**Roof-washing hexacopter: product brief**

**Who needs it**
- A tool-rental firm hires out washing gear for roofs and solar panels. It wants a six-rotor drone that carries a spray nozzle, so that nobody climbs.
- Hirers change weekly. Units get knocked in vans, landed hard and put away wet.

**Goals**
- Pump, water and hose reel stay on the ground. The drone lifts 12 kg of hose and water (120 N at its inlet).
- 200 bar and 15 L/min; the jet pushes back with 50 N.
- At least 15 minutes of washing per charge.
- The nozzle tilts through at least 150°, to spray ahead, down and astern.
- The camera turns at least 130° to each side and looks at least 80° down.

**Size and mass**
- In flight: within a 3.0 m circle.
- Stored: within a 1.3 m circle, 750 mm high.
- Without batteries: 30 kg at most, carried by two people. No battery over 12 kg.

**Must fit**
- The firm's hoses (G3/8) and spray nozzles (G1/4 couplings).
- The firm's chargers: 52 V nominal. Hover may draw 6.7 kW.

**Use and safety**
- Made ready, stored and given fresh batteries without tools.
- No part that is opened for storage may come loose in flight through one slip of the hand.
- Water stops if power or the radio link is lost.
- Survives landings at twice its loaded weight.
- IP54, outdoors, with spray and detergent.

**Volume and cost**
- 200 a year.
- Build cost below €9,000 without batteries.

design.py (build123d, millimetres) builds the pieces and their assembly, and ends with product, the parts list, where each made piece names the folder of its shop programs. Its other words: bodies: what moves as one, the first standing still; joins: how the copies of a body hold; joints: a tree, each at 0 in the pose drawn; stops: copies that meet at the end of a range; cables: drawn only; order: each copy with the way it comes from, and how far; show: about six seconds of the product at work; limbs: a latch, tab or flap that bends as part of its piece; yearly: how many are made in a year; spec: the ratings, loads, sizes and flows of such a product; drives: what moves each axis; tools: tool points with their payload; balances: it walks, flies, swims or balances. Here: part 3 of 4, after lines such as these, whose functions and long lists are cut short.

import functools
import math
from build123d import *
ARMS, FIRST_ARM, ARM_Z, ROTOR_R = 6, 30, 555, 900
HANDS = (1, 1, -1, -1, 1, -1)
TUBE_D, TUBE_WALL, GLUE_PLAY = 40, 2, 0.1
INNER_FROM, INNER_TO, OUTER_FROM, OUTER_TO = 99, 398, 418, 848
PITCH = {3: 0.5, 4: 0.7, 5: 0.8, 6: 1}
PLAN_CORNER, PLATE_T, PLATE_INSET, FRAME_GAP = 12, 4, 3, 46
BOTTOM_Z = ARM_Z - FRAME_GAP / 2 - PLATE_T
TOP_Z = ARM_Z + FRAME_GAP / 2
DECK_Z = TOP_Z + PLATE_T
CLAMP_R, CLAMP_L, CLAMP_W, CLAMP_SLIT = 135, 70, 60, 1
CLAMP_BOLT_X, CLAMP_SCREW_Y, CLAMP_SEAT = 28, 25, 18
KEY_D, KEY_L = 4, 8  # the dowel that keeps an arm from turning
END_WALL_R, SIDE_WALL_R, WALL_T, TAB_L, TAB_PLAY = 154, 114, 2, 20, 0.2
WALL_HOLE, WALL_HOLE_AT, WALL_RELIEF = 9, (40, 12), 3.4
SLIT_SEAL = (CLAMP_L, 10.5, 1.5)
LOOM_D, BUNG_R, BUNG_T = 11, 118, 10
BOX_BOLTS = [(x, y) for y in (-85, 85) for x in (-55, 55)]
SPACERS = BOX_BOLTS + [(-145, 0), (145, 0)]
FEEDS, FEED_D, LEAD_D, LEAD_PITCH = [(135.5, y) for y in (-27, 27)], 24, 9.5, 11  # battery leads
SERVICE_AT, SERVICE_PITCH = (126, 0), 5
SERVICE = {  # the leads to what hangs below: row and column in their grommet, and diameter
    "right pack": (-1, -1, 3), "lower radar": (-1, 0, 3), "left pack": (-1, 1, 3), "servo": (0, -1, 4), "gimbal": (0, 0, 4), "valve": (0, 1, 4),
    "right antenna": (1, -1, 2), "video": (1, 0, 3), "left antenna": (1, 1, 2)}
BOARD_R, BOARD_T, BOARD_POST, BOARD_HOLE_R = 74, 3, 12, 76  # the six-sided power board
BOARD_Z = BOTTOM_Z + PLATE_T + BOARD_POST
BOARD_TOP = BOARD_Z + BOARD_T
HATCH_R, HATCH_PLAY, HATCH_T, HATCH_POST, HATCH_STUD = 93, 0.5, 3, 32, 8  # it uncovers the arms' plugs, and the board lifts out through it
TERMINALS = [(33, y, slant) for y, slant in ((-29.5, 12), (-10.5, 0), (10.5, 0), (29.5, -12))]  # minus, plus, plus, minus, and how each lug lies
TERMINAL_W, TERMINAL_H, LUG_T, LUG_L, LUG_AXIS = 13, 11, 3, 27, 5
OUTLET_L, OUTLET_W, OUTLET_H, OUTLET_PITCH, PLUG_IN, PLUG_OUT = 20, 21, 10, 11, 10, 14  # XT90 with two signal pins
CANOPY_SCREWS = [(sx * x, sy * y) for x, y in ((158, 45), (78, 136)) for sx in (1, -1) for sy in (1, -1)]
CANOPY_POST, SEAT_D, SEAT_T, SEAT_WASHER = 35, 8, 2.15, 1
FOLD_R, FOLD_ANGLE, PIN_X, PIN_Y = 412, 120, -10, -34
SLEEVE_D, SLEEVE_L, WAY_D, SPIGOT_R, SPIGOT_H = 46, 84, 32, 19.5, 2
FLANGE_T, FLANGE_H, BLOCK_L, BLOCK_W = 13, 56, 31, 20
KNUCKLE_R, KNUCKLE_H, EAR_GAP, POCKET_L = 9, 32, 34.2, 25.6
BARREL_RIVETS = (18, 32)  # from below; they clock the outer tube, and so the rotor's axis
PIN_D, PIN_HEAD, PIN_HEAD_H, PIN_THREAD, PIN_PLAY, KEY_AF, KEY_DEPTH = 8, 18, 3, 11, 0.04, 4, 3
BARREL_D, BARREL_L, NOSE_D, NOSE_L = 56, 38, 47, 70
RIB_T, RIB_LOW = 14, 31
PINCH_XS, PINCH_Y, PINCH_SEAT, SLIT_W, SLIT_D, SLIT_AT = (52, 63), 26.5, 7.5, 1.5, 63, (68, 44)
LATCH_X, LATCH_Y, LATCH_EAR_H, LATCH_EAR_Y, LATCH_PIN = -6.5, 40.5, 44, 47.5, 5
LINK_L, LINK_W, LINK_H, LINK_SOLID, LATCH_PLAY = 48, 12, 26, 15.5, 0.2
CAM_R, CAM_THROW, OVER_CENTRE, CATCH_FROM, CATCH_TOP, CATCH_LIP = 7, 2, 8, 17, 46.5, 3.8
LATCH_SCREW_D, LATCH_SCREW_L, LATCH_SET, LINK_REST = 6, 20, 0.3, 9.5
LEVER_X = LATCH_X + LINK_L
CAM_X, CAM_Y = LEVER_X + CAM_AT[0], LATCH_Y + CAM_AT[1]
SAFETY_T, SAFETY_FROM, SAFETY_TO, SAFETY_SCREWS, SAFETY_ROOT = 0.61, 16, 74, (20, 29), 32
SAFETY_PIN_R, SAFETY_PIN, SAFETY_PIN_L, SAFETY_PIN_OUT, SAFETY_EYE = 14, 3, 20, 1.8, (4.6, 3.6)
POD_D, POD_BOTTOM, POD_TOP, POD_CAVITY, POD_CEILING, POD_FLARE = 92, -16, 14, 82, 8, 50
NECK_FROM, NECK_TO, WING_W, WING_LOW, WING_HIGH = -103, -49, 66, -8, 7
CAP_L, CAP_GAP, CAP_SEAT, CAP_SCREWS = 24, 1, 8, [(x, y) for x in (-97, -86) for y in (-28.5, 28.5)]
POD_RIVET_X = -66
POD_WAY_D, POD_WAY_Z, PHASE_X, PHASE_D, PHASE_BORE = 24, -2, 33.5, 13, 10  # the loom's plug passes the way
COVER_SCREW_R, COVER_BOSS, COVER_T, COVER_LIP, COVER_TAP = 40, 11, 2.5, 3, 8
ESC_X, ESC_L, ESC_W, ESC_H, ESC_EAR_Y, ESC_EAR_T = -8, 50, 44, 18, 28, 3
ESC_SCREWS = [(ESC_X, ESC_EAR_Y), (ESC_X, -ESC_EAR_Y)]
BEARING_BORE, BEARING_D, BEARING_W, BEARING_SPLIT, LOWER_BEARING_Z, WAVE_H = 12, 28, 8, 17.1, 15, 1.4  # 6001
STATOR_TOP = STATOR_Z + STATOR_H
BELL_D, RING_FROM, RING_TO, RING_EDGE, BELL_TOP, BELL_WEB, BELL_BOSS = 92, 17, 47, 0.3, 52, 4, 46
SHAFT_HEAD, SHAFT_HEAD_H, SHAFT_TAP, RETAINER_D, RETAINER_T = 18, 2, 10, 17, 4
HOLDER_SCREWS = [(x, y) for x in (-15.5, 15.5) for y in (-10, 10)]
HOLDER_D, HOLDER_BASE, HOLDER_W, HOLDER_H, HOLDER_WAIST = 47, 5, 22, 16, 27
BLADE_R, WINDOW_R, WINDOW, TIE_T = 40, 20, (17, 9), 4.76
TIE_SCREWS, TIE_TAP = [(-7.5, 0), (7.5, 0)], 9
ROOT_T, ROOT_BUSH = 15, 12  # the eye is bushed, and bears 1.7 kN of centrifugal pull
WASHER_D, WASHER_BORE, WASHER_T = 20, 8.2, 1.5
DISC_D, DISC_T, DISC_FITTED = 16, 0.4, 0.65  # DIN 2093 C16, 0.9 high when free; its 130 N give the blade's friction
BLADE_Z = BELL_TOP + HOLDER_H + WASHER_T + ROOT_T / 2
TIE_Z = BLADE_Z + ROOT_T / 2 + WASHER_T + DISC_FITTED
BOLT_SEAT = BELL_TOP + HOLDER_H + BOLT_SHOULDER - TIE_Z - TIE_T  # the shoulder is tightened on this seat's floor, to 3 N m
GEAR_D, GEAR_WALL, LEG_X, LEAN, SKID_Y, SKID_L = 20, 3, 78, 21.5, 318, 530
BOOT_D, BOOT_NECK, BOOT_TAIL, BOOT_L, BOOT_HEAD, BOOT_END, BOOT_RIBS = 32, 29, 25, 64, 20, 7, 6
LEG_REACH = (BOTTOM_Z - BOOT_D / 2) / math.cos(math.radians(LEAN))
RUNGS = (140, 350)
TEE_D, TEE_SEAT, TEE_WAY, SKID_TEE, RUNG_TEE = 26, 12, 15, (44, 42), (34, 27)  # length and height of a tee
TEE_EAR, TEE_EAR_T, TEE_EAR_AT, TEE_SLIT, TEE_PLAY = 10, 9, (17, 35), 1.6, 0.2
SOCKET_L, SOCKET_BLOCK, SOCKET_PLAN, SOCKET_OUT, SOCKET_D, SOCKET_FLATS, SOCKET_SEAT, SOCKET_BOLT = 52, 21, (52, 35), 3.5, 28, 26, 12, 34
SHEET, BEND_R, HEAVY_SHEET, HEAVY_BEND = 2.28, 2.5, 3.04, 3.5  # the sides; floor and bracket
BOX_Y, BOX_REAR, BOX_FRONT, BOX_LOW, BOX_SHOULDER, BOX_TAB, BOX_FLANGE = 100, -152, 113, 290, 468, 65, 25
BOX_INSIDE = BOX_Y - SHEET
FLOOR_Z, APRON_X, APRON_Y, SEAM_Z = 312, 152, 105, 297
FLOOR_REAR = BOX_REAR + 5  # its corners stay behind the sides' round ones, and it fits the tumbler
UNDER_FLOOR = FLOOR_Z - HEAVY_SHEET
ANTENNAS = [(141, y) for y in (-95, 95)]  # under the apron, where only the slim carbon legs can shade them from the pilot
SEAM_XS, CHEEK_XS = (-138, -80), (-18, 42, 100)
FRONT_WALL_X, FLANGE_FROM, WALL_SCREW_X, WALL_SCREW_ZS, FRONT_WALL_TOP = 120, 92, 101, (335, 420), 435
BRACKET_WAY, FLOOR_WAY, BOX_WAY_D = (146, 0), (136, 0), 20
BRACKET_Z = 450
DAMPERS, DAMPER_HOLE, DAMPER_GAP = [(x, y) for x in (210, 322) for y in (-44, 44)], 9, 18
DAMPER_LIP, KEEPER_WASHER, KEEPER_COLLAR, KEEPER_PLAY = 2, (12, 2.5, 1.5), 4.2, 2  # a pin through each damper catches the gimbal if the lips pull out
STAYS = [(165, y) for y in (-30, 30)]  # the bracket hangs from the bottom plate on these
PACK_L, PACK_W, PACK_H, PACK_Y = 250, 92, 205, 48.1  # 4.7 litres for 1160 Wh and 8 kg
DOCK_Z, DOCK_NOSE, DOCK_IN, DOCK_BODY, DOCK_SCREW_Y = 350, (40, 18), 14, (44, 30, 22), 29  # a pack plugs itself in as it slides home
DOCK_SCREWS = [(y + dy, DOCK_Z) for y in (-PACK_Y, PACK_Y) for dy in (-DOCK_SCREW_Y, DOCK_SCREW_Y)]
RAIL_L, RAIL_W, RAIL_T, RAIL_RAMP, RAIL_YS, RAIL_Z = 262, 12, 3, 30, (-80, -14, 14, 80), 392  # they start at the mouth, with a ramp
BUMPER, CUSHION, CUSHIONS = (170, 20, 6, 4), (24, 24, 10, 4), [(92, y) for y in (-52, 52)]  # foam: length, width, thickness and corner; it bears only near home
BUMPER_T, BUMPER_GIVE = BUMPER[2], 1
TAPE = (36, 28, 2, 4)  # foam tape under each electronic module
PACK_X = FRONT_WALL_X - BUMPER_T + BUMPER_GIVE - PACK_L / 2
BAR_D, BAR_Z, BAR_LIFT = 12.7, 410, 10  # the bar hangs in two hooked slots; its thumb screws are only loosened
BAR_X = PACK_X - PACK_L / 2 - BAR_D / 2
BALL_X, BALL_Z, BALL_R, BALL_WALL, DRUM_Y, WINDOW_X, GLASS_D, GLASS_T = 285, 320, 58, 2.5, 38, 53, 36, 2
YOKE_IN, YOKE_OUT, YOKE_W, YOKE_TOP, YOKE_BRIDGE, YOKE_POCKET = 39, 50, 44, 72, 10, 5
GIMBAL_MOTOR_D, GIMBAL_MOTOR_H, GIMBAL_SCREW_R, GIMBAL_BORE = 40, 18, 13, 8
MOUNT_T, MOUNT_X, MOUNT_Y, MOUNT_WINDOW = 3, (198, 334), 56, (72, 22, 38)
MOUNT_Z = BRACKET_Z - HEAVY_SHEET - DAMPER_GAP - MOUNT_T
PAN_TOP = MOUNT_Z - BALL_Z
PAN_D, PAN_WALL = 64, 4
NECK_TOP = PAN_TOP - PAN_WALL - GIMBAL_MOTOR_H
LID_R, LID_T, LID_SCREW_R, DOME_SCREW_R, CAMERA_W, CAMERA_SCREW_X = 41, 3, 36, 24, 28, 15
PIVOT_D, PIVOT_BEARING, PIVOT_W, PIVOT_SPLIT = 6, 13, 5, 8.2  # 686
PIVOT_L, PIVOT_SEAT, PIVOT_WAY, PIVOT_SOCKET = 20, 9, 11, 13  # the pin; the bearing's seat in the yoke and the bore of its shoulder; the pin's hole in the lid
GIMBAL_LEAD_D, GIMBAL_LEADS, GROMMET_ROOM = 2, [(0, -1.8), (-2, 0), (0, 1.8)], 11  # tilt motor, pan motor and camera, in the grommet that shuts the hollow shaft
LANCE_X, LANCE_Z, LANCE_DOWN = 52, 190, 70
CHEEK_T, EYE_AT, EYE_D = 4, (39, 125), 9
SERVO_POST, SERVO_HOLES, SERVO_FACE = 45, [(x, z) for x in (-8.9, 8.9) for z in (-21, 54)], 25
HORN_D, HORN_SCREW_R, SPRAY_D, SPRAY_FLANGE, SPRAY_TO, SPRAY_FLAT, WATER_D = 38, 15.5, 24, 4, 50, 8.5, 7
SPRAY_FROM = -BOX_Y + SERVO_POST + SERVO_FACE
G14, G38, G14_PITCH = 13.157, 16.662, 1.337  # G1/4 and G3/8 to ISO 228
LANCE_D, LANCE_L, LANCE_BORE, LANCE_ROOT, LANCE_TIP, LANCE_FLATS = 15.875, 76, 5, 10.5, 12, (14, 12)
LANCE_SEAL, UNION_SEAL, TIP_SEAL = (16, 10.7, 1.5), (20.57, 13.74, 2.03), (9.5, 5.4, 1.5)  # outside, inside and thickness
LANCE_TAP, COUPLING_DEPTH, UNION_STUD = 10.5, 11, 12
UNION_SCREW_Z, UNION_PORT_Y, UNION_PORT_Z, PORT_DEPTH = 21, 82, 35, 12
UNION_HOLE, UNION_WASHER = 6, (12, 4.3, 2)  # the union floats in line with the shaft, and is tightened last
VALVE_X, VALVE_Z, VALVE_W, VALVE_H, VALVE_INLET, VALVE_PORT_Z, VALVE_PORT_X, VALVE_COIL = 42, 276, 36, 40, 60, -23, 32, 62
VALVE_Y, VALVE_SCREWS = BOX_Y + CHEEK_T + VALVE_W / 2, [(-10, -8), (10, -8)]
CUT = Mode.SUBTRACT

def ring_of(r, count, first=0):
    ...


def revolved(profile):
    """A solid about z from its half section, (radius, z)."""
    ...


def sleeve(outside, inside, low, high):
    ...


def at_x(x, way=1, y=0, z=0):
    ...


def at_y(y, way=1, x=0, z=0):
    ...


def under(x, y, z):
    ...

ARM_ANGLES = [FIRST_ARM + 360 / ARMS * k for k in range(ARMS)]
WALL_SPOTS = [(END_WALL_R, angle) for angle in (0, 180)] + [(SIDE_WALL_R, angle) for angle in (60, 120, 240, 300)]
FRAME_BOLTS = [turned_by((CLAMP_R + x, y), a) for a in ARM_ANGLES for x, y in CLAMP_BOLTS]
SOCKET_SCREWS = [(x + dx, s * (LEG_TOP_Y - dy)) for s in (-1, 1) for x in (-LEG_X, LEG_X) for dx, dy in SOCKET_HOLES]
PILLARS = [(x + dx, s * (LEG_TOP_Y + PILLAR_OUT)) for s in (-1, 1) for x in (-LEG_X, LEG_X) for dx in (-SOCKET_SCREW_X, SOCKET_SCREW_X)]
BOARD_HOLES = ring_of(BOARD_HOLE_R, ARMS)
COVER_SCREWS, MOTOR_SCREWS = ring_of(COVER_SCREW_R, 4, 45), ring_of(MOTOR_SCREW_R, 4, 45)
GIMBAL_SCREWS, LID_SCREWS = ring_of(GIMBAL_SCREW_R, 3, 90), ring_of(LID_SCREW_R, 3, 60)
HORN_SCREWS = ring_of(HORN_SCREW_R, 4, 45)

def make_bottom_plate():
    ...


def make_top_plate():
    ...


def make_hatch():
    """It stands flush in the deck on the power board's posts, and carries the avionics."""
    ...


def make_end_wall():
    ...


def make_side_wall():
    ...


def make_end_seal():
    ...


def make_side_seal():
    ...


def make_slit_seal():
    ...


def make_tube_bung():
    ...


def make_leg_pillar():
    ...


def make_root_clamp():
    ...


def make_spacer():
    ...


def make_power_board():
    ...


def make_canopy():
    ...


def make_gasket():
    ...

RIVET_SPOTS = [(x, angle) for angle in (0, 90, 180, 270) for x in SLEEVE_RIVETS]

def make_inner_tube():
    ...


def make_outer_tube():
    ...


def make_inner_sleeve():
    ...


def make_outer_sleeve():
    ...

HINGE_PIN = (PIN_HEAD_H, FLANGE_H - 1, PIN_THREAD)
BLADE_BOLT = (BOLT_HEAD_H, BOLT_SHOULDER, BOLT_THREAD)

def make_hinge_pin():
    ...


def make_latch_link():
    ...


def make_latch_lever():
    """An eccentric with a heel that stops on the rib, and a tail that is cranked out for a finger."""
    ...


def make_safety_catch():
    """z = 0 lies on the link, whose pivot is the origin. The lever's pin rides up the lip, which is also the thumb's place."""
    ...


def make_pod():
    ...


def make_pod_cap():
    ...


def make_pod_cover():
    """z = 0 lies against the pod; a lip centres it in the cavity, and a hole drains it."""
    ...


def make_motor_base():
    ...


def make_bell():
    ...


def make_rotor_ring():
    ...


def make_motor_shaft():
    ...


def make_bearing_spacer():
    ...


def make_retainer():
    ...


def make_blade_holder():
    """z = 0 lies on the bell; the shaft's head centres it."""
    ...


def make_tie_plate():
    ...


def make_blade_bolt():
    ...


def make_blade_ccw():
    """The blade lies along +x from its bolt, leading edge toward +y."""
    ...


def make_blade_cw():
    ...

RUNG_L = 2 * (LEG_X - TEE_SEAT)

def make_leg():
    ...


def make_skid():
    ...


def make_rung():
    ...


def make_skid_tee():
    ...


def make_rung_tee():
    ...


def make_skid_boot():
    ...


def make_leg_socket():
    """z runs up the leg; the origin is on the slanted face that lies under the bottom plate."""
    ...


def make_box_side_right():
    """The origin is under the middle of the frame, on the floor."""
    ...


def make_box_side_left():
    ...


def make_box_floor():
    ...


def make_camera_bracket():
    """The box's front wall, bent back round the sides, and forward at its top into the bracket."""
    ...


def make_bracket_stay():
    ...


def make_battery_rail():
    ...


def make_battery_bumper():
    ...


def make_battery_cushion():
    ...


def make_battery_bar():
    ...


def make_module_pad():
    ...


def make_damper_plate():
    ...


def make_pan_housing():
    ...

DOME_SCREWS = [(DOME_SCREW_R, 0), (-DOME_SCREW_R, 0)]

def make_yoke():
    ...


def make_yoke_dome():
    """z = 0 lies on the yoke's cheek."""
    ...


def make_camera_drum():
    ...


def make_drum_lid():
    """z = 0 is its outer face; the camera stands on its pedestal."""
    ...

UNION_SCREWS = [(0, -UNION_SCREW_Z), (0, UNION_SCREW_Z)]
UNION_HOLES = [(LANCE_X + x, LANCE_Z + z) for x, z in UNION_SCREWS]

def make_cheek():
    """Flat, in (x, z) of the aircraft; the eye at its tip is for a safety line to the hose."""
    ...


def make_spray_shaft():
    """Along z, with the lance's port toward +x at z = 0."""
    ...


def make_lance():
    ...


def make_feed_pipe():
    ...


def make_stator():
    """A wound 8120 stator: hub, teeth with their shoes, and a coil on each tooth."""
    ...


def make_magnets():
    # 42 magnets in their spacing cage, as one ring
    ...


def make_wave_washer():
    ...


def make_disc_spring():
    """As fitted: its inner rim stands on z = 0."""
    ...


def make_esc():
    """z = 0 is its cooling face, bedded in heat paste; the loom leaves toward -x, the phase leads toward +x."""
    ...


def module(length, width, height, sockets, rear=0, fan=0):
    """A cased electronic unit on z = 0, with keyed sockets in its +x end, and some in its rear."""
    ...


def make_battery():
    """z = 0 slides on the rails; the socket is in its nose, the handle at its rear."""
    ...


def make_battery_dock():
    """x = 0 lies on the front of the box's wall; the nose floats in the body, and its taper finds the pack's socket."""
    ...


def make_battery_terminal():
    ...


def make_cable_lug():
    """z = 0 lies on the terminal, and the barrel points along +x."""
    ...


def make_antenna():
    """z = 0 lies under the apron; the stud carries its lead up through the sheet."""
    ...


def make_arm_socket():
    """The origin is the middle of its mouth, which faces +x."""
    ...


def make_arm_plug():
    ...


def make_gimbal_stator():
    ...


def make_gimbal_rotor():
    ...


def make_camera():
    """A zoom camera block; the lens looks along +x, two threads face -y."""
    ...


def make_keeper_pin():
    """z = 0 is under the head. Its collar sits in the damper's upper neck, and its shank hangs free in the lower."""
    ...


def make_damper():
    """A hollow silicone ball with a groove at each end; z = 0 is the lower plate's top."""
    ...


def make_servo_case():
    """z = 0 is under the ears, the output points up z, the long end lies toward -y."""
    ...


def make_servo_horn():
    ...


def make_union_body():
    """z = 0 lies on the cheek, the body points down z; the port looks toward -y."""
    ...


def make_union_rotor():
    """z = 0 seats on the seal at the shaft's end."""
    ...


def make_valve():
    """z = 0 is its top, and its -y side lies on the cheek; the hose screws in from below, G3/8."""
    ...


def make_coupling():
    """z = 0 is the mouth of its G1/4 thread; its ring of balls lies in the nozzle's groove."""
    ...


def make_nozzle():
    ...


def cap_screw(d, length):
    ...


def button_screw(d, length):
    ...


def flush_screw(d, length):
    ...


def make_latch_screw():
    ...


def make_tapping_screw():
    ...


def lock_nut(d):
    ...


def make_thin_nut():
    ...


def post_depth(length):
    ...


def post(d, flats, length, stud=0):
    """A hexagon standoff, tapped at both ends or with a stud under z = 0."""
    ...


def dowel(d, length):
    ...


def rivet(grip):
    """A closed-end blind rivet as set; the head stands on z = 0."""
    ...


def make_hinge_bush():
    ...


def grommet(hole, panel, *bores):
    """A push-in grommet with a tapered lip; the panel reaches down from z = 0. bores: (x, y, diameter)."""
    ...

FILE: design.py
def seal(outside, inside, thick):
    return sleeve(outside, inside, 0, thick)


def make_thumb_screw():
    with BuildPart() as part:
        add(revolved([(0, 4), (9.5, 4), (10, 3.5), (10, 0.5), (9.5, 0), (2.5, 0), (2.5, -11.5), (2, -12), (0, -12)]))
        with Locations((0, 0, 2)), PolarLocations(10, 24):
            Box(0.6, 0.6, 4, rotation=(0, 0, 45), mode=CUT)
    return part.part


# ---------------------------------------------------------------- places
ARM = [Location((0, 0, ARM_Z), (0, 0, a)) for a in ARM_ANGLES]
FOLD = [arm * Pos(FOLD_R, 0, 0) for arm in ARM]
POD = [arm * Pos(ROTOR_R, 0, 0) for arm in ARM]
WALL = [Rot(0, 0, a) * Pos(0, 0, ARM_Z) * Location(Plane.YZ.offset(r)) for r, a in WALL_SPOTS]
LINK = [fold * Pos(LATCH_X, LATCH_Y, 0) for fold in FOLD]
LADDER = [Rot(0, 0, a) * Location((0, -SKID_Y, BOOT_D / 2), (-LEAN, 0, 0)) for a in (0, 180)]
LEG = [ladder * Pos(x, 0, 0) for ladder in LADDER for x in (-LEG_X, LEG_X)]
SKID_TEES = [leg * Rot(0, 0, 180 * (k % 2)) for k, leg in enumerate(LEG)]
RUNG_TEES = [leg * at_x(0, 1 - 2 * (k % 2), z=z) for k, leg in enumerate(LEG) for z in RUNGS]
RIVETS = [*[fold * Location((x, 0, 0), (angle, 0, 0)) * Pos(0, 0, SLEEVE_D / 2) for fold in FOLD for x, angle in RIVET_SPOTS],
          *[pod * Pos(POD_RIVET_X, 0, SLEEVE_D / 2) for pod in POD]]
OUTLET_Z = BOARD_TOP + OUTLET_H / 2 - ARM_Z
BALL = Pos(BALL_X, 0, BALL_Z)
LID = BALL * at_y(-DRUM_Y, -1)
PIVOT = BALL * at_y(PIVOT_SEAT - PIVOT_W - YOKE_OUT)
SERVO = at_y(SERVO_POST - BOX_Y, 1, LANCE_X, LANCE_Z)
SPRAY = at_y(0, 1, LANCE_X, LANCE_Z) * Rot(0, 0, LANCE_DOWN)
LANCE = SPRAY * at_x(SPRAY_FLAT + LANCE_SEAL[2])
TIP = LANCE * Pos(0, 0, LANCE_L + LANCE_TIP + TIP_SEAL[2] - COUPLING_DEPTH)
PACKS = [Pos(PACK_X, y, FLOOR_Z + RAIL_T) for y in (-PACK_Y, PACK_Y)]
DOCKS = [Pos(FRONT_WALL_X + HEAVY_SHEET, y, DOCK_Z) for y in (-PACK_Y, PACK_Y)]
LUGS = [Location((x, y, BOARD_TOP + TERMINAL_H), (0, 0, slant)) for x, y, slant in TERMINALS]
KEEPER_TOP, KEEPER_LOW = BRACKET_Z + DAMPER_LIP, MOUNT_Z - DAMPER_LIP - KEEPER_PLAY
BLADE_AT = [Location((0, s * BLADE_R, BLADE_Z), (0, 0, 90 * s)) for s in (1, -1)]
MODULES = {  # where each one's pad sticks; length, width, height, sockets, rear sockets and fan
    "Flight controller-1": (Pos(0, 0, DECK_Z), (72, 52, 20, 4, 1)),
    "Bus hub-1": (Pos(0, -58, DECK_Z), (60, 44, 14, 2, 2)),
    "Radio-1": (Pos(0, 62, DECK_Z), (70, 60, 18, 5, 0, 32)),
    "Power module-1": (Location((-60, 36, DECK_Z), (0, 0, -90)), (50, 32, 14, 2)),
    "Satellite receiver-1": (Pos(0, -135, DECK_Z), (44, 44, 14, 1)),  # the pair gives the heading
    "Satellite receiver-2": (Location((0, 135, DECK_Z), (0, 0, 180)), (44, 44, 14, 1)),
    "Compass-1": (Location((-122, 0, DECK_Z), (0, 0, -90)), (36, 28, 14, 1)),  # at the tail, 150 from the nearest battery lead
    "Radar-1": (WALL[0] * Pos(-10, 0, WALL_T / 2), (50, 36, 14, 1)),
    "Radar-2": (under(APRON_X - 17, -60, UNDER_FLOOR) * Rot(0, 0, -90), (50, 36, 14, 1)),
    "Status lamp-1": (WALL[1] * Pos(-10, 0, WALL_T / 2), (40, 30, 14, 1)),
    "Gimbal controller-1": (Pos(BALL_X - 48, 0, MOUNT_Z + MOUNT_T), (40, 36, 11, 3, 2)),
}


def spots(points, z=0, flip=False):
    return [under(x, y, z) if flip else Pos(x, y, z) for x, y in points]


def each(shape, frames, *places):
    """Copies of a shape at the same places in each of several frames."""
    return [frame * place * shape for frame in frames for place in places or [Location()]]


def modules(name):
    found = [entry for copy, entry in MODULES.items() if copy.startswith(name)]
    return each(module(*found[0][1]), [place for place, _ in found], Pos(0, 0, TAPE[2]))


if __name__ == "__main__":
    blades = {1: make_blade_ccw(), -1: make_blade_cw()}
    bearings = [Pos(0, 0, LOWER_BEARING_Z), Pos(0, 0, STATOR_TOP - BEARING_W)]
    pivots = [(0, BLADE_R), (0, -BLADE_R)]
    seam = [(x, SEAM_Z) for x in SEAM_XS]
    walled = [(WALL_SCREW_X, z) for z in WALL_SCREW_ZS]
    cheeked = [(x, SEAM_Z) for x in CHEEK_XS]
    assembly = Compound(children=[
        Pos(0, 0, BOTTOM_Z) * make_bottom_plate(),  # Bottom plate-1
        Pos(0, 0, TOP_Z) * make_top_plate(),  # Top plate-1
        *each(make_end_wall(), WALL[:2]),  # End wall
        *each(make_side_wall(), WALL[2:]),  # Side wall
        *each(make_end_seal(), WALL[:2], under(0, 0, -WALL_T / 2)),  # End seal
        *each(make_side_seal(), WALL[2:], under(0, 0, -WALL_T / 2)),  # Side seal
        *each(make_spacer(), spots(SPACERS, BOTTOM_Z + PLATE_T)),  # Spacer
        *each(button_screw(5, 12), spots(SPACERS, DECK_Z) + spots(SPACERS[4:], BOTTOM_Z, True)),  # Spacer screw
        *each(make_root_clamp(), ARM, under(CLAMP_R, 0, 0), Pos(CLAMP_R, 0, 0)),  # Root clamp

        *each(make_slit_seal(), ARM, *spots([(CLAMP_R, -CLAMP_SCREW_Y), (CLAMP_R, CLAMP_SCREW_Y)], -SLIT_SEAL[2] / 2)),  # Slit seal
        *each(make_tube_bung(), ARM, at_x(BUNG_R)),  # Tube bung
        *each(cap_screw(4, 35), ARM, under(CLAMP_R, -CLAMP_SCREW_Y, -CLAMP_SEAT), Pos(CLAMP_R, CLAMP_SCREW_Y, CLAMP_SEAT)),  # Clamp screw
        *each(dowel(KEY_D, KEY_L), ARM, Pos(CLAMP_R, 0, -FRAME_GAP / 2)),  # Arm key
        *each(cap_screw(4, 60), spots(FRAME_BOLTS, DECK_Z)),  # Frame bolt
        *each(lock_nut(4), spots(FRAME_BOLTS, BOTTOM_Z, True)),  # Frame nut
        *each(grommet(FEED_D, PLATE_T, (0, -LEAD_PITCH / 2, LEAD_D), (0, LEAD_PITCH / 2, LEAD_D)), spots(FEEDS, BOTTOM_Z + PLATE_T)),  # Feed grommet
        Pos(*SERVICE_AT, BOTTOM_Z + PLATE_T) * grommet(FEED_D, PLATE_T, *[(SERVICE_PITCH * x, SERVICE_PITCH * y, d) for x, y, d in SERVICE.values()]),  # Service grommet-1
        *each(grommet(BOX_WAY_D, HEAVY_SHEET, (0, 0, 15)), [Pos(*BRACKET_WAY, BRACKET_Z), Pos(*FLOOR_WAY, FLOOR_Z)]),  # Box grommet
        *each(grommet(WALL_HOLE, WALL_T, (0, 0, 3)), WALL[:2], Pos(*WALL_HOLE_AT, WALL_T / 2)),  # Wall grommet
        *each(post(3, 5.5, BOARD_POST), spots(BOARD_HOLES, BOTTOM_Z + PLATE_T)),  # Board post
        Pos(0, 0, BOARD_Z) * make_power_board(),  # Power board-1
        *each(make_arm_socket(), ARM, Pos(BOARD_R, 0, OUTLET_Z)),  # Arm socket
        *each(make_arm_plug(), ARM, Pos(BOARD_R, 0, OUTLET_Z)),  # Arm plug
        *each(make_battery_terminal(), [Pos(x, y, BOARD_TOP) for x, y, _ in TERMINALS]),  # Battery terminal
        *each(make_cable_lug(), LUGS),  # Cable lug
        *each(button_screw(6, 12), LUGS, Pos(0, 0, LUG_T)),  # Terminal screw
        *each(post(3, 5.5, HATCH_POST, HATCH_STUD), spots(BOARD_HOLES, BOARD_TOP)),  # Hatch post
        Pos(0, 0, DECK_Z - HATCH_T) * make_hatch(),  # Hatch-1
        *each(button_screw(3, 8), spots(BOARD_HOLES, BOTTOM_Z, True) + spots(BOARD_HOLES, DECK_Z)),  # Board screw
        Pos(0, 0, DECK_Z) * make_canopy(),  # Canopy-1
        Pos(0, 0, DECK_Z) * make_gasket(),  # Gasket-1
        *each(post(3, 5.5, CANOPY_POST), spots(CANOPY_SCREWS, DECK_Z)),  # Canopy post
        *each(seal(6, 3, SEAT_WASHER), spots(CANOPY_SCREWS, DECK_Z + CANOPY_POST + SEAT_T)),  # Canopy washer
        *each(button_screw(3, 8), spots(CANOPY_SCREWS, TOP_Z, True) + spots(CANOPY_SCREWS, DECK_Z + CANOPY_POST + SEAT_T + 0.8 * SEAT_WASHER)),  # Canopy screw
        *each(make_module_pad(), [place for place, _ in MODULES.values()]),  # Module pad
        *modules("Flight controller"),  # Flight controller
        *modules("Bus hub"),  # Bus hub
        *modules("Radio"),  # Radio
        *modules("Power module"),  # Power module
        *modules("Satellite receiver"),  # Satellite receiver
        *modules("Compass"),  # Compass
        *each(make_antenna(), spots(ANTENNAS, UNDER_FLOOR)),  # Antenna
        *each(make_thin_nut(), spots(ANTENNAS, FLOOR_Z)),  # Antenna nut
        *modules("Radar"),  # Radar
        *modules("Status lamp"),  # Status lamp
        *modules("Gimbal controller"),  # Gimbal controller
        *each(make_inner_tube(), ARM, Pos(INNER_FROM, 0, 0)),  # Inner tube
        *each(make_inner_sleeve(), FOLD),  # Inner sleeve
        *each(rivet((SLEEVE_D - TUBE_D) / 2 + TUBE_WALL), RIVETS),  # Rivet
        *each(make_hinge_pin(), FOLD, Pos(PIN_X, PIN_Y, FLANGE_H / 2)),  # Hinge pin
        *each(sleeve(12, 6.4, 0, 1.6), FOLD, under(PIN_X, PIN_Y, -FLANGE_H / 2)),  # Hinge washer
        *each(lock_nut(6), FOLD, under(PIN_X, PIN_Y, -FLANGE_H / 2 - 1.6)),  # Hinge nut
        *each(make_hinge_bush(), FOLD, Pos(PIN_X, PIN_Y, KNUCKLE_H / 2), under(PIN_X, PIN_Y, -KNUCKLE_H / 2)),  # Hinge bush
        *each(make_latch_link(), LINK),  # Latch link
        *each(make_safety_catch(), LINK, Pos(0, 0, -LINK_H / 2)),  # Safety catch
        *each(button_screw(3, 6), LINK, *[under(x, 0, -LINK_H / 2 - SAFETY_T) for x in SAFETY_SCREWS]),  # Catch screw
        *each(dowel(SAFETY_PIN, SAFETY_PIN_L), LINK, Pos(LINK_L + SAFETY_PIN_R, 0, -LINK_H / 2 - SAFETY_PIN_OUT)),  # Catch pin
        *each(dowel(LATCH_PIN, 40), FOLD, Pos(LATCH_X, LATCH_Y, -20)),  # Link pin
        *each(make_latch_lever(), FOLD, Pos(LEVER_X, LATCH_Y, 0)),  # Latch lever
        *each(dowel(LATCH_PIN, LINK_H), FOLD, Pos(LEVER_X, LATCH_Y, -LINK_H / 2)),  # Lever pin
        *each(make_outer_sleeve(), FOLD),  # Outer sleeve
        *each(make_latch_screw(), FOLD, at_x(CAM_X - CAM_R - LATCH_SCREW_L, -1, CAM_Y)),  # Latch screw
        *each(make_thin_nut(), FOLD, at_x(CATCH_FROM, -1, CAM_Y)),  # Latch nut
        *each(cap_screw(4, 14), FOLD, *[Pos(x, PINCH_Y, RIB_T / 2) for x in PINCH_XS]),  # Pinch screw
        *each(make_outer_tube(), ARM, Pos(OUTER_FROM, 0, 0)),  # Outer tube
        *each(rivet((BARREL_D - TUBE_D) / 2 + TUBE_WALL), FOLD, *[under(x, 0, -BARREL_D / 2) for x in BARREL_RIVETS]),  # Barrel rivet
        *each(make_pod(), POD),  # Pod
        *each(make_pod_cap(), POD),  # Pod cap
        *each(button_screw(4, 14), POD, *spots(CAP_SCREWS, WING_HIGH)),  # Cap screw
        *each(make_esc(), POD, Pos(ESC_X, 0, POD_CEILING)),  # Speed controller
        *each(grommet(PHASE_D, POD_TOP - POD_CEILING, (0, 0, PHASE_BORE)), POD, Pos(PHASE_X, 0, POD_TOP)),  # Pod grommet
        *each(cap_screw(3, 8), POD, *spots(ESC_SCREWS, POD_CEILING - ESC_EAR_T, True)),  # Controller screw
        *each(make_pod_cover(), POD, Pos(0, 0, POD_BOTTOM)),  # Pod cover
        *each(button_screw(3, 8), POD, *spots(COVER_SCREWS, POD_BOTTOM - COVER_T, True)),  # Cover screw
        *each(make_motor_base(), POD),  # Motor base
        *each(flush_screw(4, 14), POD, *spots(MOTOR_SCREWS, POD_CEILING, True)),  # Motor screw
        *each(make_stator(), POD),  # Stator
        *each(sleeve(BEARING_D, BEARING_SPLIT, 0, BEARING_W), POD, *bearings),  # Bearing outer ring
        *each(sleeve(BEARING_SPLIT, BEARING_BORE, 0, BEARING_W), POD, *bearings),  # Bearing inner ring
        *each(make_wave_washer(), POD, Pos(0, 0, STATOR_TOP - BEARING_W - WAVE_H)),  # Wave washer
        *each(make_bearing_spacer(), POD, Pos(0, 0, LOWER_BEARING_Z + BEARING_W)),  # Bearing spacer
        *each(make_motor_shaft(), POD),  # Motor shaft
        *each(make_retainer(), POD, under(0, 0, LOWER_BEARING_Z - RETAINER_T)),  # Retainer
        *each(flush_screw(5, 12), POD, under(0, 0, LOWER_BEARING_Z - RETAINER_T)),  # Retainer screw
        *each(make_bell(), POD),  # Bell
        *each(make_rotor_ring(), POD),  # Rotor ring
        *each(make_magnets(), POD),  # Magnets
        *each(make_blade_holder(), POD, Pos(0, 0, BELL_TOP)),  # Blade holder
        *each(cap_screw(4, 12), POD, *spots(HOLDER_SCREWS, BELL_TOP + HOLDER_BASE)),  # Holder screw
        *each(seal(WASHER_D, WASHER_BORE, WASHER_T), POD, *spots(pivots, BELL_TOP + HOLDER_H), *spots(pivots, BLADE_Z + ROOT_T / 2)),  # Blade washer
        *each(make_disc_spring(), POD, *spots(pivots, TIE_Z - DISC_FITTED)),  # Disc spring
        *each(blades[1], [pod for pod, hand in zip(POD, HANDS) if hand > 0], *BLADE_AT),  # Blade ccw
        *each(blades[-1], [pod for pod, hand in zip(POD, HANDS) if hand < 0], *BLADE_AT),  # Blade cw
        *each(seal(ROOT_BUSH, PIN_D + PIN_PLAY, ROOT_T), POD, *spots(pivots, BLADE_Z - ROOT_T / 2)),  # Blade bush
        *each(make_tie_plate(), POD, Pos(0, 0, TIE_Z)),  # Tie plate
        *each(button_screw(3, 12), POD, *spots(TIE_SCREWS, TIE_Z + TIE_T)),  # Tie screw
        *each(make_blade_bolt(), POD, *spots(pivots, TIE_Z + TIE_T)),  # Blade bolt
        *each(make_leg_socket(), LEG, Pos(0, 0, LEG_REACH)),  # Leg socket
        *each(make_leg_pillar(), spots(PILLARS, BOTTOM_Z + PLATE_T)),  # Leg pillar
        *each(seal(10, 5.3, 1), spots(SOCKET_SCREWS, DECK_Z)),  # Socket washer
        *each(cap_screw(5, 65), spots(SOCKET_SCREWS, DECK_Z + 1)),  # Socket screw
        *each(cap_screw(4, 35), LEG, at_x((SOCKET_FLATS - 1) / 2, z=LEG_REACH - SOCKET_BOLT)),  # Leg bolt
        *each(lock_nut(4), LEG, at_x((1 - SOCKET_FLATS) / 2, -1, z=LEG_REACH - SOCKET_BOLT)),  # Leg nut
        *each(make_leg(), LEG, at_x(0, -1, z=TEE_SEAT)),  # Leg
        *each(make_rung(), LADDER, *[Pos(-RUNG_L / 2, 0, z) for z in RUNGS]),  # Rung
        *each(make_skid(), LADDER, Pos(-SKID_L / 2, 0, 0)),  # Skid
        *each(make_skid_tee(), SKID_TEES),  # Skid tee
        *each(make_rung_tee(), RUNG_TEES),  # Rung tee
        *each(rivet((TEE_D - GEAR_D) / 2 + GEAR_WALL), SKID_TEES + RUNG_TEES, at_y(-TEE_D / 2, -1)),  # Tee rivet
        *each(cap_screw(3, 14), SKID_TEES, at_y(-TEE_EAR_T / 2, -1, *TEE_EAR_AT)),  # Tee screw
        *each(lock_nut(3), SKID_TEES, at_y(TEE_EAR_T / 2, 1, *TEE_EAR_AT)),  # Tee nut
        *each(make_skid_boot(), LADDER, *[at_x(s * (SKID_L / 2 + BOOT_END), -s) for s in (-1, 1)]),  # Skid boot
        Location() * make_box_side_right(),  # Box side right-1
        Location() * make_box_side_left(),  # Box side left-1
        *each(button_screw(5, 16), spots(BOX_BOLTS, BOTTOM_Z - SHEET, True)),  # Box bolt
        Location() * make_box_floor(),  # Box floor-1
        Location() * make_camera_bracket(),  # Camera bracket-1
        *each(make_bracket_stay(), spots(STAYS, BRACKET_Z)),  # Bracket stay
        *each(button_screw(5, 12), spots(STAYS, BOTTOM_Z + PLATE_T) + spots(STAYS, BRACKET_Z - HEAVY_SHEET, True)),  # Stay screw
        *each(button_screw(4, 12), [at_y(s * BOX_Y, s, x, z) for s in (-1, 1) for x, z in seam]),  # Box screw
        *each(button_screw(4, 16), [at_y(s * (BOX_Y + CHEEK_T), s, x, z) for s in (-1, 1) for x, z in cheeked]),  # Cheek screw
        *each(lock_nut(4), [at_y(s * (BOX_INSIDE - HEAVY_SHEET), -s, x, z) for s in (-1, 1) for x, z in seam + cheeked]),  # Box nut
        *each(button_screw(4, 12), [at_y(s * BOX_INSIDE, -s, x, z) for s in (-1, 1) for x, z in walled]),  # Bracket screw
        *each(lock_nut(4), [at_y(s * (BOX_Y + HEAVY_SHEET), s, x, z) for s in (-1, 1) for x, z in walled]),  # Bracket nut
        *each(make_battery_rail(), spots([(FLOOR_REAR, y) for y in RAIL_YS], FLOOR_Z) + [at_y(s * BOX_INSIDE, -s, BOX_REAR, RAIL_Z) for s in (-1, 1)]
              + [at_y(-RAIL_T / 2, 1, FLOOR_REAR, FLOOR_Z + RAIL_W / 2)]),  # Battery rail
        *each(make_battery_cushion(), spots(CUSHIONS, BOTTOM_Z, True)),  # Battery cushion
        Pos(0, 0, BAR_Z) * Location(Plane.YZ.offset(FRONT_WALL_X - BUMPER_T)) * make_battery_bumper(),  # Battery bumper-1
        *each(make_battery(), PACKS),  # Battery
        *each(make_battery_dock(), DOCKS),  # Battery dock
        *each(button_screw(4, 10), [at_x(FRONT_WALL_X, -1, y, z) for y, z in DOCK_SCREWS]),  # Dock screw
        at_y(-BOX_INSIDE, 1, BAR_X, BAR_Z) * make_battery_bar(),  # Battery bar-1
        *each(make_thumb_screw(), [at_y(s * BOX_Y, s, BAR_X, BAR_Z) for s in (-1, 1)]),  # Thumb screw
        *each(make_damper(), spots(DAMPERS, MOUNT_Z + MOUNT_T)),  # Damper
        *each(seal(*KEEPER_WASHER), spots(DAMPERS, KEEPER_LOW, True)),  # Keeper washer
        *each(make_keeper_pin(), spots(DAMPERS, KEEPER_TOP)),  # Keeper pin
        Pos(0, 0, MOUNT_Z) * make_damper_plate(),  # Damper plate-1
        Pos(BALL_X, 0, MOUNT_Z + MOUNT_T) * grommet(GIMBAL_BORE, MOUNT_T, *[(x, y, GIMBAL_LEAD_D) for x, y in GIMBAL_LEADS]),  # Gimbal grommet-1
        BALL * make_pan_housing(),  # Pan housing-1
        *each(make_gimbal_stator(), [BALL], under(0, 0, PAN_TOP - PAN_WALL) * Rot(0, 0, 180), at_y(YOKE_IN, -1) * Rot(0, 0, 180)),  # Gimbal stator
        *each(make_gimbal_rotor(), [BALL], Location((0, 0, NECK_TOP), (0, 0, -90)), at_y(YOKE_IN - GIMBAL_MOTOR_H)),  # Gimbal rotor
        *each(cap_screw(3, 12), [BALL], *spots(GIMBAL_SCREWS, PAN_TOP + MOUNT_T)),  # Pan screw
        BALL * make_yoke(),  # Yoke-1
        *each(cap_screw(3, 10), [BALL], *spots(ring_of(GIMBAL_SCREW_R, 3), NECK_TOP - 6, True), *[at_y(YOKE_OUT - YOKE_POCKET) * p for p in spots(GIMBAL_SCREWS)]),  # Yoke screw
        *each(make_yoke_dome(), [BALL], at_y(YOKE_OUT), at_y(-YOKE_OUT, -1)),  # Yoke dome
        *each(make_tapping_screw(), [BALL * at_y(s * YOKE_OUT, s) for s in (1, -1)], *spots(DOME_SCREWS, 1.6)),  # Dome screw
        PIVOT * dowel(PIVOT_D, PIVOT_L),  # Pivot pin-1
        BALL * make_camera_drum(),  # Camera drum-1
        *each(cap_screw(3, 8), [BALL * at_y(YOKE_IN - GIMBAL_MOTOR_H - 3)], *spots(GIMBAL_SCREWS, 0, True)),  # Drum screw
        BALL * at_x(WINDOW_X - GLASS_T) * revolved([(0, 0), (GLASS_D / 2, 0), (GLASS_D / 2, GLASS_T), (0, GLASS_T)]),  # Window-1
        LID * make_drum_lid(),  # Drum lid-1
        *each(make_tapping_screw(), [LID], *spots(LID_SCREWS, -1.5)),  # Lid screw
        PIVOT * sleeve(PIVOT_BEARING, PIVOT_SPLIT, 0, PIVOT_W),  # Pivot outer ring-1
        PIVOT * sleeve(PIVOT_SPLIT, PIVOT_D, 0, PIVOT_W),  # Pivot inner ring-1
        BALL * make_camera(),  # Camera-1
        *each(cap_screw(3, 10), [BALL], *[at_y(-CAMERA_W / 2 - 6, -1, x) for x in (CAMERA_SCREW_X, -CAMERA_SCREW_X)]),  # Camera screw
        *each(make_cheek(), [at_y(y, -1) for y in (-BOX_Y, BOX_Y + CHEEK_T)]),  # Cheek
        *each(post(4, 7, SERVO_POST), [at_y(-BOX_Y, 1, LANCE_X + x, LANCE_Z + z) for x, z in SERVO_HOLES]),  # Servo post
        *each(button_screw(4, 12), [at_y(-BOX_Y - CHEEK_T, -1, LANCE_X + x, LANCE_Z + z) for x, z in SERVO_HOLES]),  # Post screw
        SERVO * make_servo_case(),  # Servo case-1
        *each(cap_screw(4, 12), [SERVO], *spots([(x, -z) for x, z in SERVO_HOLES], 4)),  # Servo screw
        SERVO * Rot(0, 0, LANCE_DOWN) * make_servo_horn(),  # Servo horn-1
        SPRAY * make_spray_shaft(),  # Spray shaft-1
        *each(cap_screw(3, 10), [SPRAY], *spots(HORN_SCREWS, SPRAY_FROM + SPRAY_FLANGE)),  # Horn screw
        SPRAY * at_x(SPRAY_FLAT) * seal(*LANCE_SEAL),  # Lance seal-1
        LANCE * make_lance(),  # Lance-1
        LANCE * Pos(0, 0, LANCE_L + LANCE_TIP) * seal(*TIP_SEAL),  # Tip seal-1
        TIP * make_coupling(),  # Quick coupling-1
        TIP * make_nozzle(),  # Nozzle-1
        SPRAY * Pos(0, 0, SPRAY_TO) * seal(*UNION_SEAL),  # Union seal-1
        SPRAY * Pos(0, 0, SPRAY_TO + UNION_SEAL[2]) * make_union_rotor(),  # Union rotor-1
        at_y(BOX_Y, 1, LANCE_X, LANCE_Z) * make_union_body(),  # Union body-1
        *each(seal(*UNION_WASHER), [at_y(BOX_Y + CHEEK_T, 1, x, z) for x, z in UNION_HOLES]),  # Union washer
        *each(button_screw(4, 12), [at_y(BOX_Y + CHEEK_T + UNION_WASHER[2], 1, x, z) for x, z in UNION_HOLES]),  # Union screw
        Location() * make_feed_pipe(),  # Feed pipe-1
        Pos(VALVE_X, VALVE_Y, VALVE_Z) * make_valve(),  # Valve-1
        *each(button_screw(4, 12), [at_y(BOX_Y, -1, VALVE_X + x, VALVE_Z + z) for x, z in VALVE_SCREWS]),  # Valve screw
    ])


# ---------------------------------------------------------------- the product
def made(name, material, finish, *threads):
    return {name: {"folder": name.lower().replace(" ", "_"), "material": material, "finish": finish, **({"threads": list(threads)} if threads else {})}}


def bought(name, what, material, finish, grams, *threads, **more):
    return {name: {"bought": what, "material": material, "finish": finish, "grams": grams, **({"threads": list(threads)} if threads else {}), **more}}


def standard(what, *names, finish="blackened steel"):
    # Those that show are blackened. Nuts, washers and dowels are A2 stainless like the screws
    return {name: {"bought": what, "finish": finish} for name in names}


def thread(d, start, end, male=False, pitch=None):
    return {"male": male, "d": d, "pitch": pitch or PITCH[d], "from": list(start), "to": list(end)}


def tapped(d, points, start, end):
    return [thread(d, (x, y, start), (x, y, end)) for x, y in points]


def post_threads(d, length, stud=0):
    foot = thread(d, (0, 0, 0), (0, 0, -stud), True) if stud else thread(d, (0, 0, 0), (0, 0, post_depth(length)))
    return foot, thread(d, (0, 0, length), (0, 0, length - post_depth(length)))


def nth(name, k=0, count=1):
    """The copies of a piece in the k-th of several like sets."""
    return [f"{name}-{k * count + n + 1}" for n in range(count)]


def one(name, k=0):
    return f"{name}-{k + 1}"


def point(frame, x=0, y=0, z=0):
    return [round(v, 3) for v in (frame * Pos(x, y, z)).position]


def way(frame, x=0, y=0, z=0):
    return [round(v, 5) for v in ((frame * Pos(x, y, z)).position - frame.position).normalized()]


def blades_of(k):
    return nth("Blade ccw" if HANDS[k] > 0 else "Blade cw", HANDS[:k].count(HANDS[k]), 2)


def rivets(*numbers):
    return [one("Rivet", k) for k in numbers]


def put(copies, side=None, travel=40):
    return {"put": [copies] if isinstance(copies, str) else copies, **({"from": side, "travel": travel} if side else {})}


def group(name, *steps):
    return {"group": name, "steps": list(steps)}


ABOVE, BELOW, AHEAD, ASTERN, LEFT, RIGHT = [0, 0, 1], [0, 0, -1], [1, 0, 0], [-1, 0, 0], [0, 1, 0], [0, -1, 0]
LAMINATE = "phenolic laminate"
FILLED_NYLON = "PA6-GF30"
ALLOY, BENT_ALLOY = "aluminium 6061-T6", "aluminium 5052-H32"
CARBON, ANODISED, MOULDED, GREY = "#262626 plastic", "#303030 anodised", "#2c2c2c plastic", "#3c3c3c plastic"
SIX = range(ARMS)
POD_RIVETS = ARMS * len(RIVET_SPOTS)

PIECES = {}

for entry in (
    *[made(name, LAMINATE, CARBON) for name in ("Bottom plate", "Top plate", "Hatch", "End wall", "Side wall", "Rung", "Battery rail", "Damper plate", "Cheek")],
    *[made(name, "carbon fibre", CARBON) for name in ("Inner tube", "Outer tube", "Leg", "Skid")],  # the outer ply is glass, which parts carbon from aluminium
    *[made(name, ALLOY, ANODISED) for name in ("Spacer", "Root clamp", "Inner sleeve", "Outer sleeve", "Pod", "Pod cap", "Motor base", "Bell", "Retainer", "Tie plate", "Leg socket", "Leg pillar", "Battery bar", "Bracket stay")],
    made("Latch link", "aluminium 7075-T6", ANODISED),
    made("Latch lever", "stainless steel 420", "blackened steel"),
    made("Safety catch", "stainless spring steel 301", "blackened steel"),
    made("Blade holder", ALLOY, ANODISED, *tapped(6, [(0, BLADE_R), (0, -BLADE_R)], HOLDER_H - BOLT_SEAT, 0)),
    *[made(name, BENT_ALLOY, ANODISED) for name in ("Box side right", "Box side left", "Box floor", "Camera bracket")],
    *[made(name, FILLED_NYLON, MOULDED) for name in ("Pod cover", "Skid tee", "Rung tee")],
    *[made(name, FILLED_NYLON, GREY) for name in ("Blade ccw", "Blade cw")],
    *[made(name, "PA12", MOULDED) for name in ("Pan housing", "Yoke", "Yoke dome", "Camera drum", "Drum lid")],
    *[made(name, "foam", "black rubber") for name in ("Gasket", "End seal", "Side seal", "Slit seal", "Tube bung", "Module pad", "Battery bumper", "Battery cushion")],
    made("Canopy", "ASA", "#b8363a plastic"),
    made("Skid boot", "rubber EPDM", "black rubber"),
    made("Power board", "FR4", "green"),
    made("Rotor ring", "mild steel S235", "#303030 paint"),
    made("Motor shaft", "stainless steel 420", "stainless steel"),
    made("Bearing spacer", "stainless steel 303", "stainless steel"),
    made("Hinge pin", "stainless steel 303", "stainless steel", thread(6, (0, 0, -HINGE_PIN[1] - 2), (0, 0, -sum(HINGE_PIN[1:])), True)),
    made("Blade bolt", "stainless steel 303", "blackened steel", thread(6, (0, 0, -BLADE_BOLT[1] - 2), (0, 0, -sum(BLADE_BOLT[1:])), True)),
    made("Spray shaft", "stainless steel 303", "stainless steel", thread(10, (SPRAY_FLAT, 0, 0), (SPRAY_FLAT - LANCE_TAP, 0, 0), pitch=1), thread(G14, (0, 0, SPRAY_TO), (0, 0, SPRAY_TO - 12), pitch=G14_PITCH)),
    made("Lance", "stainless steel 303", "stainless steel", thread(10, (0, 0, -1.5), (0, 0, -LANCE_ROOT), True, 1), thread(G14, (0, 0, LANCE_L + 2.5), (0, 0, LANCE_L + LANCE_TIP), True, G14_PITCH)),
    made("Feed pipe", "stainless steel 316", "stainless steel"),
    bought("Stator", "stator with 36 coils for brushless motor 8120, 100 rpm/V, 52 V 3200 W, class H", "electrical steel and copper", "copper", 430),
    bought("Magnets", "rotor magnet set 8120, 42 poles of N42SH in a spacing cage", "neodymium", "nickel", 84),
    bought("Speed controller", "potted sensorless speed controller 14S 80 A", "aluminium and potting resin", "black plastic", 110),
    bought("Wave washer", "wave spring washer for bearing 6001, 27.6 x 23 x 0.3, 40 N", "spring steel", "bright steel", 0.4, flexible=True),
    bought("Hinge bush", "flanged plain bush 8 x 10 x 7.5, flange 15, plastic", "filled pa6 with solid lubricant", "dark grey plastic", 0.45),
    bought("Blade bush", "sintered bronze plain bush 8 x 12 x 15", "sintered bronze", "bronze", 6),
    bought("Blade washer", "thrust washer 8.2 x 20 x 1.5, bronze-backed PTFE", "phosphor bronze", "dark grey plastic", 3),
    bought("Disc spring", "disc spring DIN 2093 C16, 16 x 8.2 x 0.4, 0.9 high when free, 154 N", "stainless spring steel 301", "stainless steel", 0.47, flexible=True),
    # rivets are set wet with the joint's epoxy
    *[bought(name, "closed-end blind rivet 3.2 x 12, ISO 16585, black, grip 5 to 6.5", "stainless steel 304", "blackened steel", 0.8, set=True) for name in ("Rivet", "Tee rivet")],
    bought("Barrel rivet", "closed-end blind rivet 3.2 x 16, black, grip 9 to 11", "stainless steel 304", "blackened steel", 1.1, set=True),
    bought("Feed grommet", "split sealing grommet for two 9.5 mm cables, 24 mm hole, 4 mm panel, IP65", "rubber EPDM", "black rubber", 3.5, flexible=True),
    bought("Service grommet", "split sealing grommet for nine cables of 2 to 4 mm, 24 mm hole, 4 mm panel, IP65", "rubber EPDM", "black rubber", 4, flexible=True),
    bought("Pod grommet", "push-in cable grommet, 13 mm hole, 10 mm bore, 6 mm panel", "silicone", "black rubber", 1, flexible=True),
    bought("Box grommet", "push-in cable grommet, 20 mm hole, 15 mm bore, 3 mm panel", "rubber EPDM", "black rubber", 2, flexible=True),
    bought("Wall grommet", "sealing grommet for a 3 mm cable, 9 mm hole, 2 mm panel, IP65", "rubber EPDM", "black rubber", 0.6, flexible=True),
    bought("Gimbal grommet", "split sealing grommet for three 2 mm cables, 8 mm hole, 3 mm panel, IP65", "rubber EPDM", "black rubber", 0.5, flexible=True),
    bought("Canopy washer", "sealing washer M3, 3 x 6 x 1", "rubber EPDM", "black rubber", 0.05),
    bought("Lance seal", "bonded seal M10, 10.7 x 16 x 1.5, nitrile, 400 bar", "stainless steel 316", "stainless steel", 1),
    bought("Union seal", "bonded seal G 1/4, 13.74 x 20.57 x 2.03, nitrile, 400 bar", "stainless steel 316", "stainless steel", 2.3),
    bought("Tip seal", "flat sealing washer EN 837 for the bottom of a G1/4 port, 5.4 x 9.5 x 1.5, 400 bar", "copper", "copper", 0.6),
    bought("Arm socket", "XT90 board socket with two signal pins, 45 A, 90 A peak", "PA6 and brass", "yellow plastic", 9),
    bought("Arm plug", "XT90 cable plug with two signal pins, 45 A, 90 A peak", "PA6 and brass", "yellow plastic", 8),
    bought("Board post", "hexagon standoff M3 x 12, female-female, 5.5 across flats, brass", "brass", "brass", 2, *post_threads(3, BOARD_POST)),
    bought("Hatch post", "male-female hexagon standoff M3 x 32 + 8, 5.5 across flats, brass", "brass", "brass", 7.2, *post_threads(3, HATCH_POST, HATCH_STUD)),
    bought("Canopy post", "hexagon standoff M3 x 35, female-female, 5.5 across flats, brass", "brass", "brass", 7, *post_threads(3, CANOPY_POST)),
    bought("Servo post", "hexagon standoff M4 x 45, female-female, 7 across flats, brass", "brass", "nickel", 14, *post_threads(4, SERVO_POST)),
    bought("Thumb screw", "knurled thumb screw M5 x 12, low, head 20 x 4, with nylon locking patch", "stainless steel 303", "blackened steel", 11, thread(5, (0, 0, 0), (0, 0, -12), True)),
    bought("Battery", "lithium polymer battery pack 14S 51.8 V 22.4 Ah, 220 A, with protection board, fuse, thermistor and CAN gauge", "cells in a PC case", "#1e1e1e plastic", 8000),
    bought("Battery dock", "floating blind-mate battery connector, 200 A, 300 A peak, with pre-charge and CAN pins, IP65", "PA6 and copper", "black plastic", 95,
           *[thread(4, (0, y, 0), (8, y, 0)) for y in (-DOCK_SCREW_Y, DOCK_SCREW_Y)]),
    bought("Battery terminal", "through-hole solder terminal M6, 13 x 13, 250 A", "brass", "tin", 12, *tapped(6, [(0, 0)], TERMINAL_H, 0)),
    bought("Cable lug", "narrow crimp cable lug M6 for 25 mm2", "copper", "tin", 9),
    bought("Flight controller", "flight controller with triple IMU, two CAN buses and two supply inputs, 5 V 5 W", "aluminium", "dark grey paint", 110),
    bought("Bus hub", "CAN bus hub, 4 ports, 5 V 0.5 W", "aluminium", "black paint", 50),
    bought("Radio", "control and video radio with Ethernet port and fan, 12 V 8 W", "aluminium", "black paint", 115),
    bought("Power module", "bus voltage monitor with 5 V back-up supply, 52 V 1 W", "aluminium", "black paint", 45),
    bought("Satellite receiver", "RTK GNSS receiver, 5 V 0.5 W", "ABS", "black plastic", 45),
    bought("Compass", "CAN compass sensor, 5 V 0.2 W", "ABS", "black plastic", 15),
    bought("Antenna", "2.4 GHz stud-mount antenna with coaxial lead, IP67", "TPU and brass", "black plastic", 14, thread(6, (0, 0, 0), (0, 0, 9), True)),
    bought("Radar", "77 GHz distance radar sensor, IP67, 12 V 2 W", "PBT", "black plastic", 60),
    bought("Status lamp", "LED status lamp with buzzer, IP67, 12 V 1 W", "PC", "white plastic", 20),
    bought("Gimbal controller", "potted two-axis gimbal controller, 12 V 2 W", "potting resin", "black plastic", 25),
    bought("Gimbal stator", "gimbal motor 3510 with encoder, hollow shaft, 12 V 6 W", "aluminium", "black paint", 55, *tapped(3, GIMBAL_SCREWS, 0, 5.5)),
    bought("Gimbal rotor", "gimbal motor 3510 with encoder, hollow shaft, 12 V 6 W", "aluminium", "black paint", 40, *tapped(3, GIMBAL_SCREWS, 0, 5.5)),
    bought("Camera", "10x zoom camera block with Ethernet video, 12 V 3 W", "aluminium", "black paint", 95, *[thread(3, (x, -CAMERA_W / 2, 0), (x, 6 - CAMERA_W / 2, 0)) for x in (-CAMERA_SCREW_X, CAMERA_SCREW_X)]),
    bought("Window", "coated glass window 36 x 2", "glass", "clear", 5),
    bought("Damper", "gimbal damping ball 20 x 18, for 9 mm holes", "silicone", "black rubber", 4, flexible=True),
    bought("Keeper pin", "anti-drop pin for gimbal dampers, 2.5 x 33, head 12", "PA6", "black plastic", 0.5),
    bought("Keeper washer", "push-on locking washer for a 2.5 mm pin, 12 x 1.5", "PA6", "black plastic", 0.2),
    bought("Servo case", "waterproof servo 66 x 30, 12 V 36 W, 6 N m", "aluminium", "black paint", 185),
    bought("Servo horn", "waterproof servo 66 x 30, 12 V 36 W, 6 N m", "aluminium", "aluminium", 19, *tapped(3, HORN_SCREWS, SERVO_FACE, SERVO_FACE - 6)),
    bought("Union body", "ball-bearing rotary union G1/4, 275 bar", "stainless steel 303", "stainless steel", 220, *tapped(4, UNION_SCREWS, 0, -7)),
    bought("Union rotor", "ball-bearing rotary union G1/4, 275 bar", "stainless steel 303", "stainless steel", 40, thread(G14, (0, 0, 0), (0, 0, -UNION_STUD), True, G14_PITCH)),
    bought("Valve", "solenoid water valve, normally shut, 250 bar, G3/8 inlet, 12 V 12 W", "stainless steel 303", "stainless steel", 560,
           *[thread(4, (x, -VALVE_W / 2, z), (x, 10 - VALVE_W / 2, z)) for x, z in VALVE_SCREWS], thread(G38, (0, 0, -VALVE_INLET), (0, 0, PORT_DEPTH - VALVE_INLET), pitch=G14_PITCH)),
    bought("Quick coupling", "quick coupling G1/4 with 25 degree fan nozzle, 275 bar", "stainless steel 303", "stainless steel", 65, thread(G14, (0, 0, 0), (0, 0, COUPLING_DEPTH), pitch=G14_PITCH)),
    bought("Nozzle", "quick coupling G1/4 with 25 degree fan nozzle, 275 bar", "stainless steel 303", "green paint", 25),
    *[bought(name, "sealed ball bearing 6001-2RS, 12 x 28 x 8", "stainless steel 420", "bright steel", grams) for name, grams in (("Bearing outer ring", 15), ("Bearing inner ring", 7))],
    *[bought(name, "sealed ball bearing 686-2RS, 6 x 13 x 5", "stainless steel 420", "bright steel", grams) for name, grams in (("Pivot outer ring", 1.8), ("Pivot inner ring", 0.9))],
    standard("ISO4762 M3x8 A2", "Drum screw", "Controller screw"),
    standard("ISO4762 M3x10 A2", "Yoke screw", "Camera screw", "Horn screw"),
    standard("ISO4762 M3x12 A2", "Pan screw"),
    standard("ISO4762 M3x14 A2", "Tee screw"),
    standard("ISO4762 M4x12 A2", "Holder screw", "Servo screw"),
    standard("ISO4762 M4x14 A2", "Pinch screw"),
    standard("ISO4762 M4x35 A2", "Clamp screw", "Leg bolt"),
    standard("ISO4762 M4x60 A2", "Frame bolt", finish="stainless steel"),
    standard("ISO4762 M5x65 A2", "Socket screw", finish="stainless steel"),
    standard("ISO7380 M3x6 A2", "Catch screw"),
    standard("ISO7380 M3x8 A2", "Board screw", "Canopy screw", "Cover screw"),
    standard("ISO7380 M3x12 A2", "Tie screw"),
    standard("ISO7380 M4x10 A2", "Dock screw"),
    standard("ISO7380 M4x12 A2", "Box screw", "Bracket screw", "Post screw", "Union screw", "Valve screw"),
    standard("ISO7380 M4x14 A2", "Cap screw"),
    standard("ISO7380 M4x16 A2", "Cheek screw"),
    standard("ISO7380 M5x12 A2", "Spacer screw", "Stay screw", finish="stainless steel"),
    standard("ISO7380 M5x16 A2", "Box bolt", finish="stainless steel"),
    standard("ISO7380 M6x12 A2", "Terminal screw", finish="stainless steel"),
    standard("ISO10642 M4x14 A2", "Motor screw", finish="stainless steel"),
    standard("ISO10642 M5x12 A2", "Retainer screw", finish="stainless steel"),
    standard("ISO4026 M6x20", "Latch screw", finish="zinc steel"),
    standard("ISO4035 M6", "Latch nut", "Antenna nut"),
    standard("TAPPING 2.2x9.5 A2", "Dome screw", "Lid screw"),
    standard("ISO10511 M3", "Tee nut", finish="stainless steel"),
    standard("ISO10511 M4", "Frame nut", "Leg nut", "Box nut", "Bracket nut", finish="stainless steel"),
    standard("ISO7040 M6", "Hinge nut", finish="stainless steel"),
    standard("ISO7089 M6", "Hinge washer", finish="stainless steel"),
    standard("ISO7089 M5", "Socket washer", finish="stainless steel"),
    bought("Union washer", "thick washer M4, 4.3 x 12 x 2", "stainless steel 304", "stainless steel", 1.6),
    bought("Catch pin", "slotted roll pin ISO 8752, 3 x 20", "stainless spring steel 301", "blackened steel", 0.7),
    standard("ISO2338 4x8", "Arm key", finish="stainless steel"),
    standard("ISO2338 5x26", "Lever pin"),
    standard("ISO2338 5x40", "Link pin"),
    standard("ISO2338 6x20", "Pivot pin", finish="stainless steel"),
):
    PIECES.update(entry)

# Machine screws without a lock nut have thread locker, and so have the blade bolts; it is not among the joins
BODIES, JOINS, JOINTS, LIMBS, STOPS, DRIVES, ARM_STEPS, PROPELLER_STEPS = {"frame": ["Bottom plate-1"]}, [], [], [], [], [], [], []
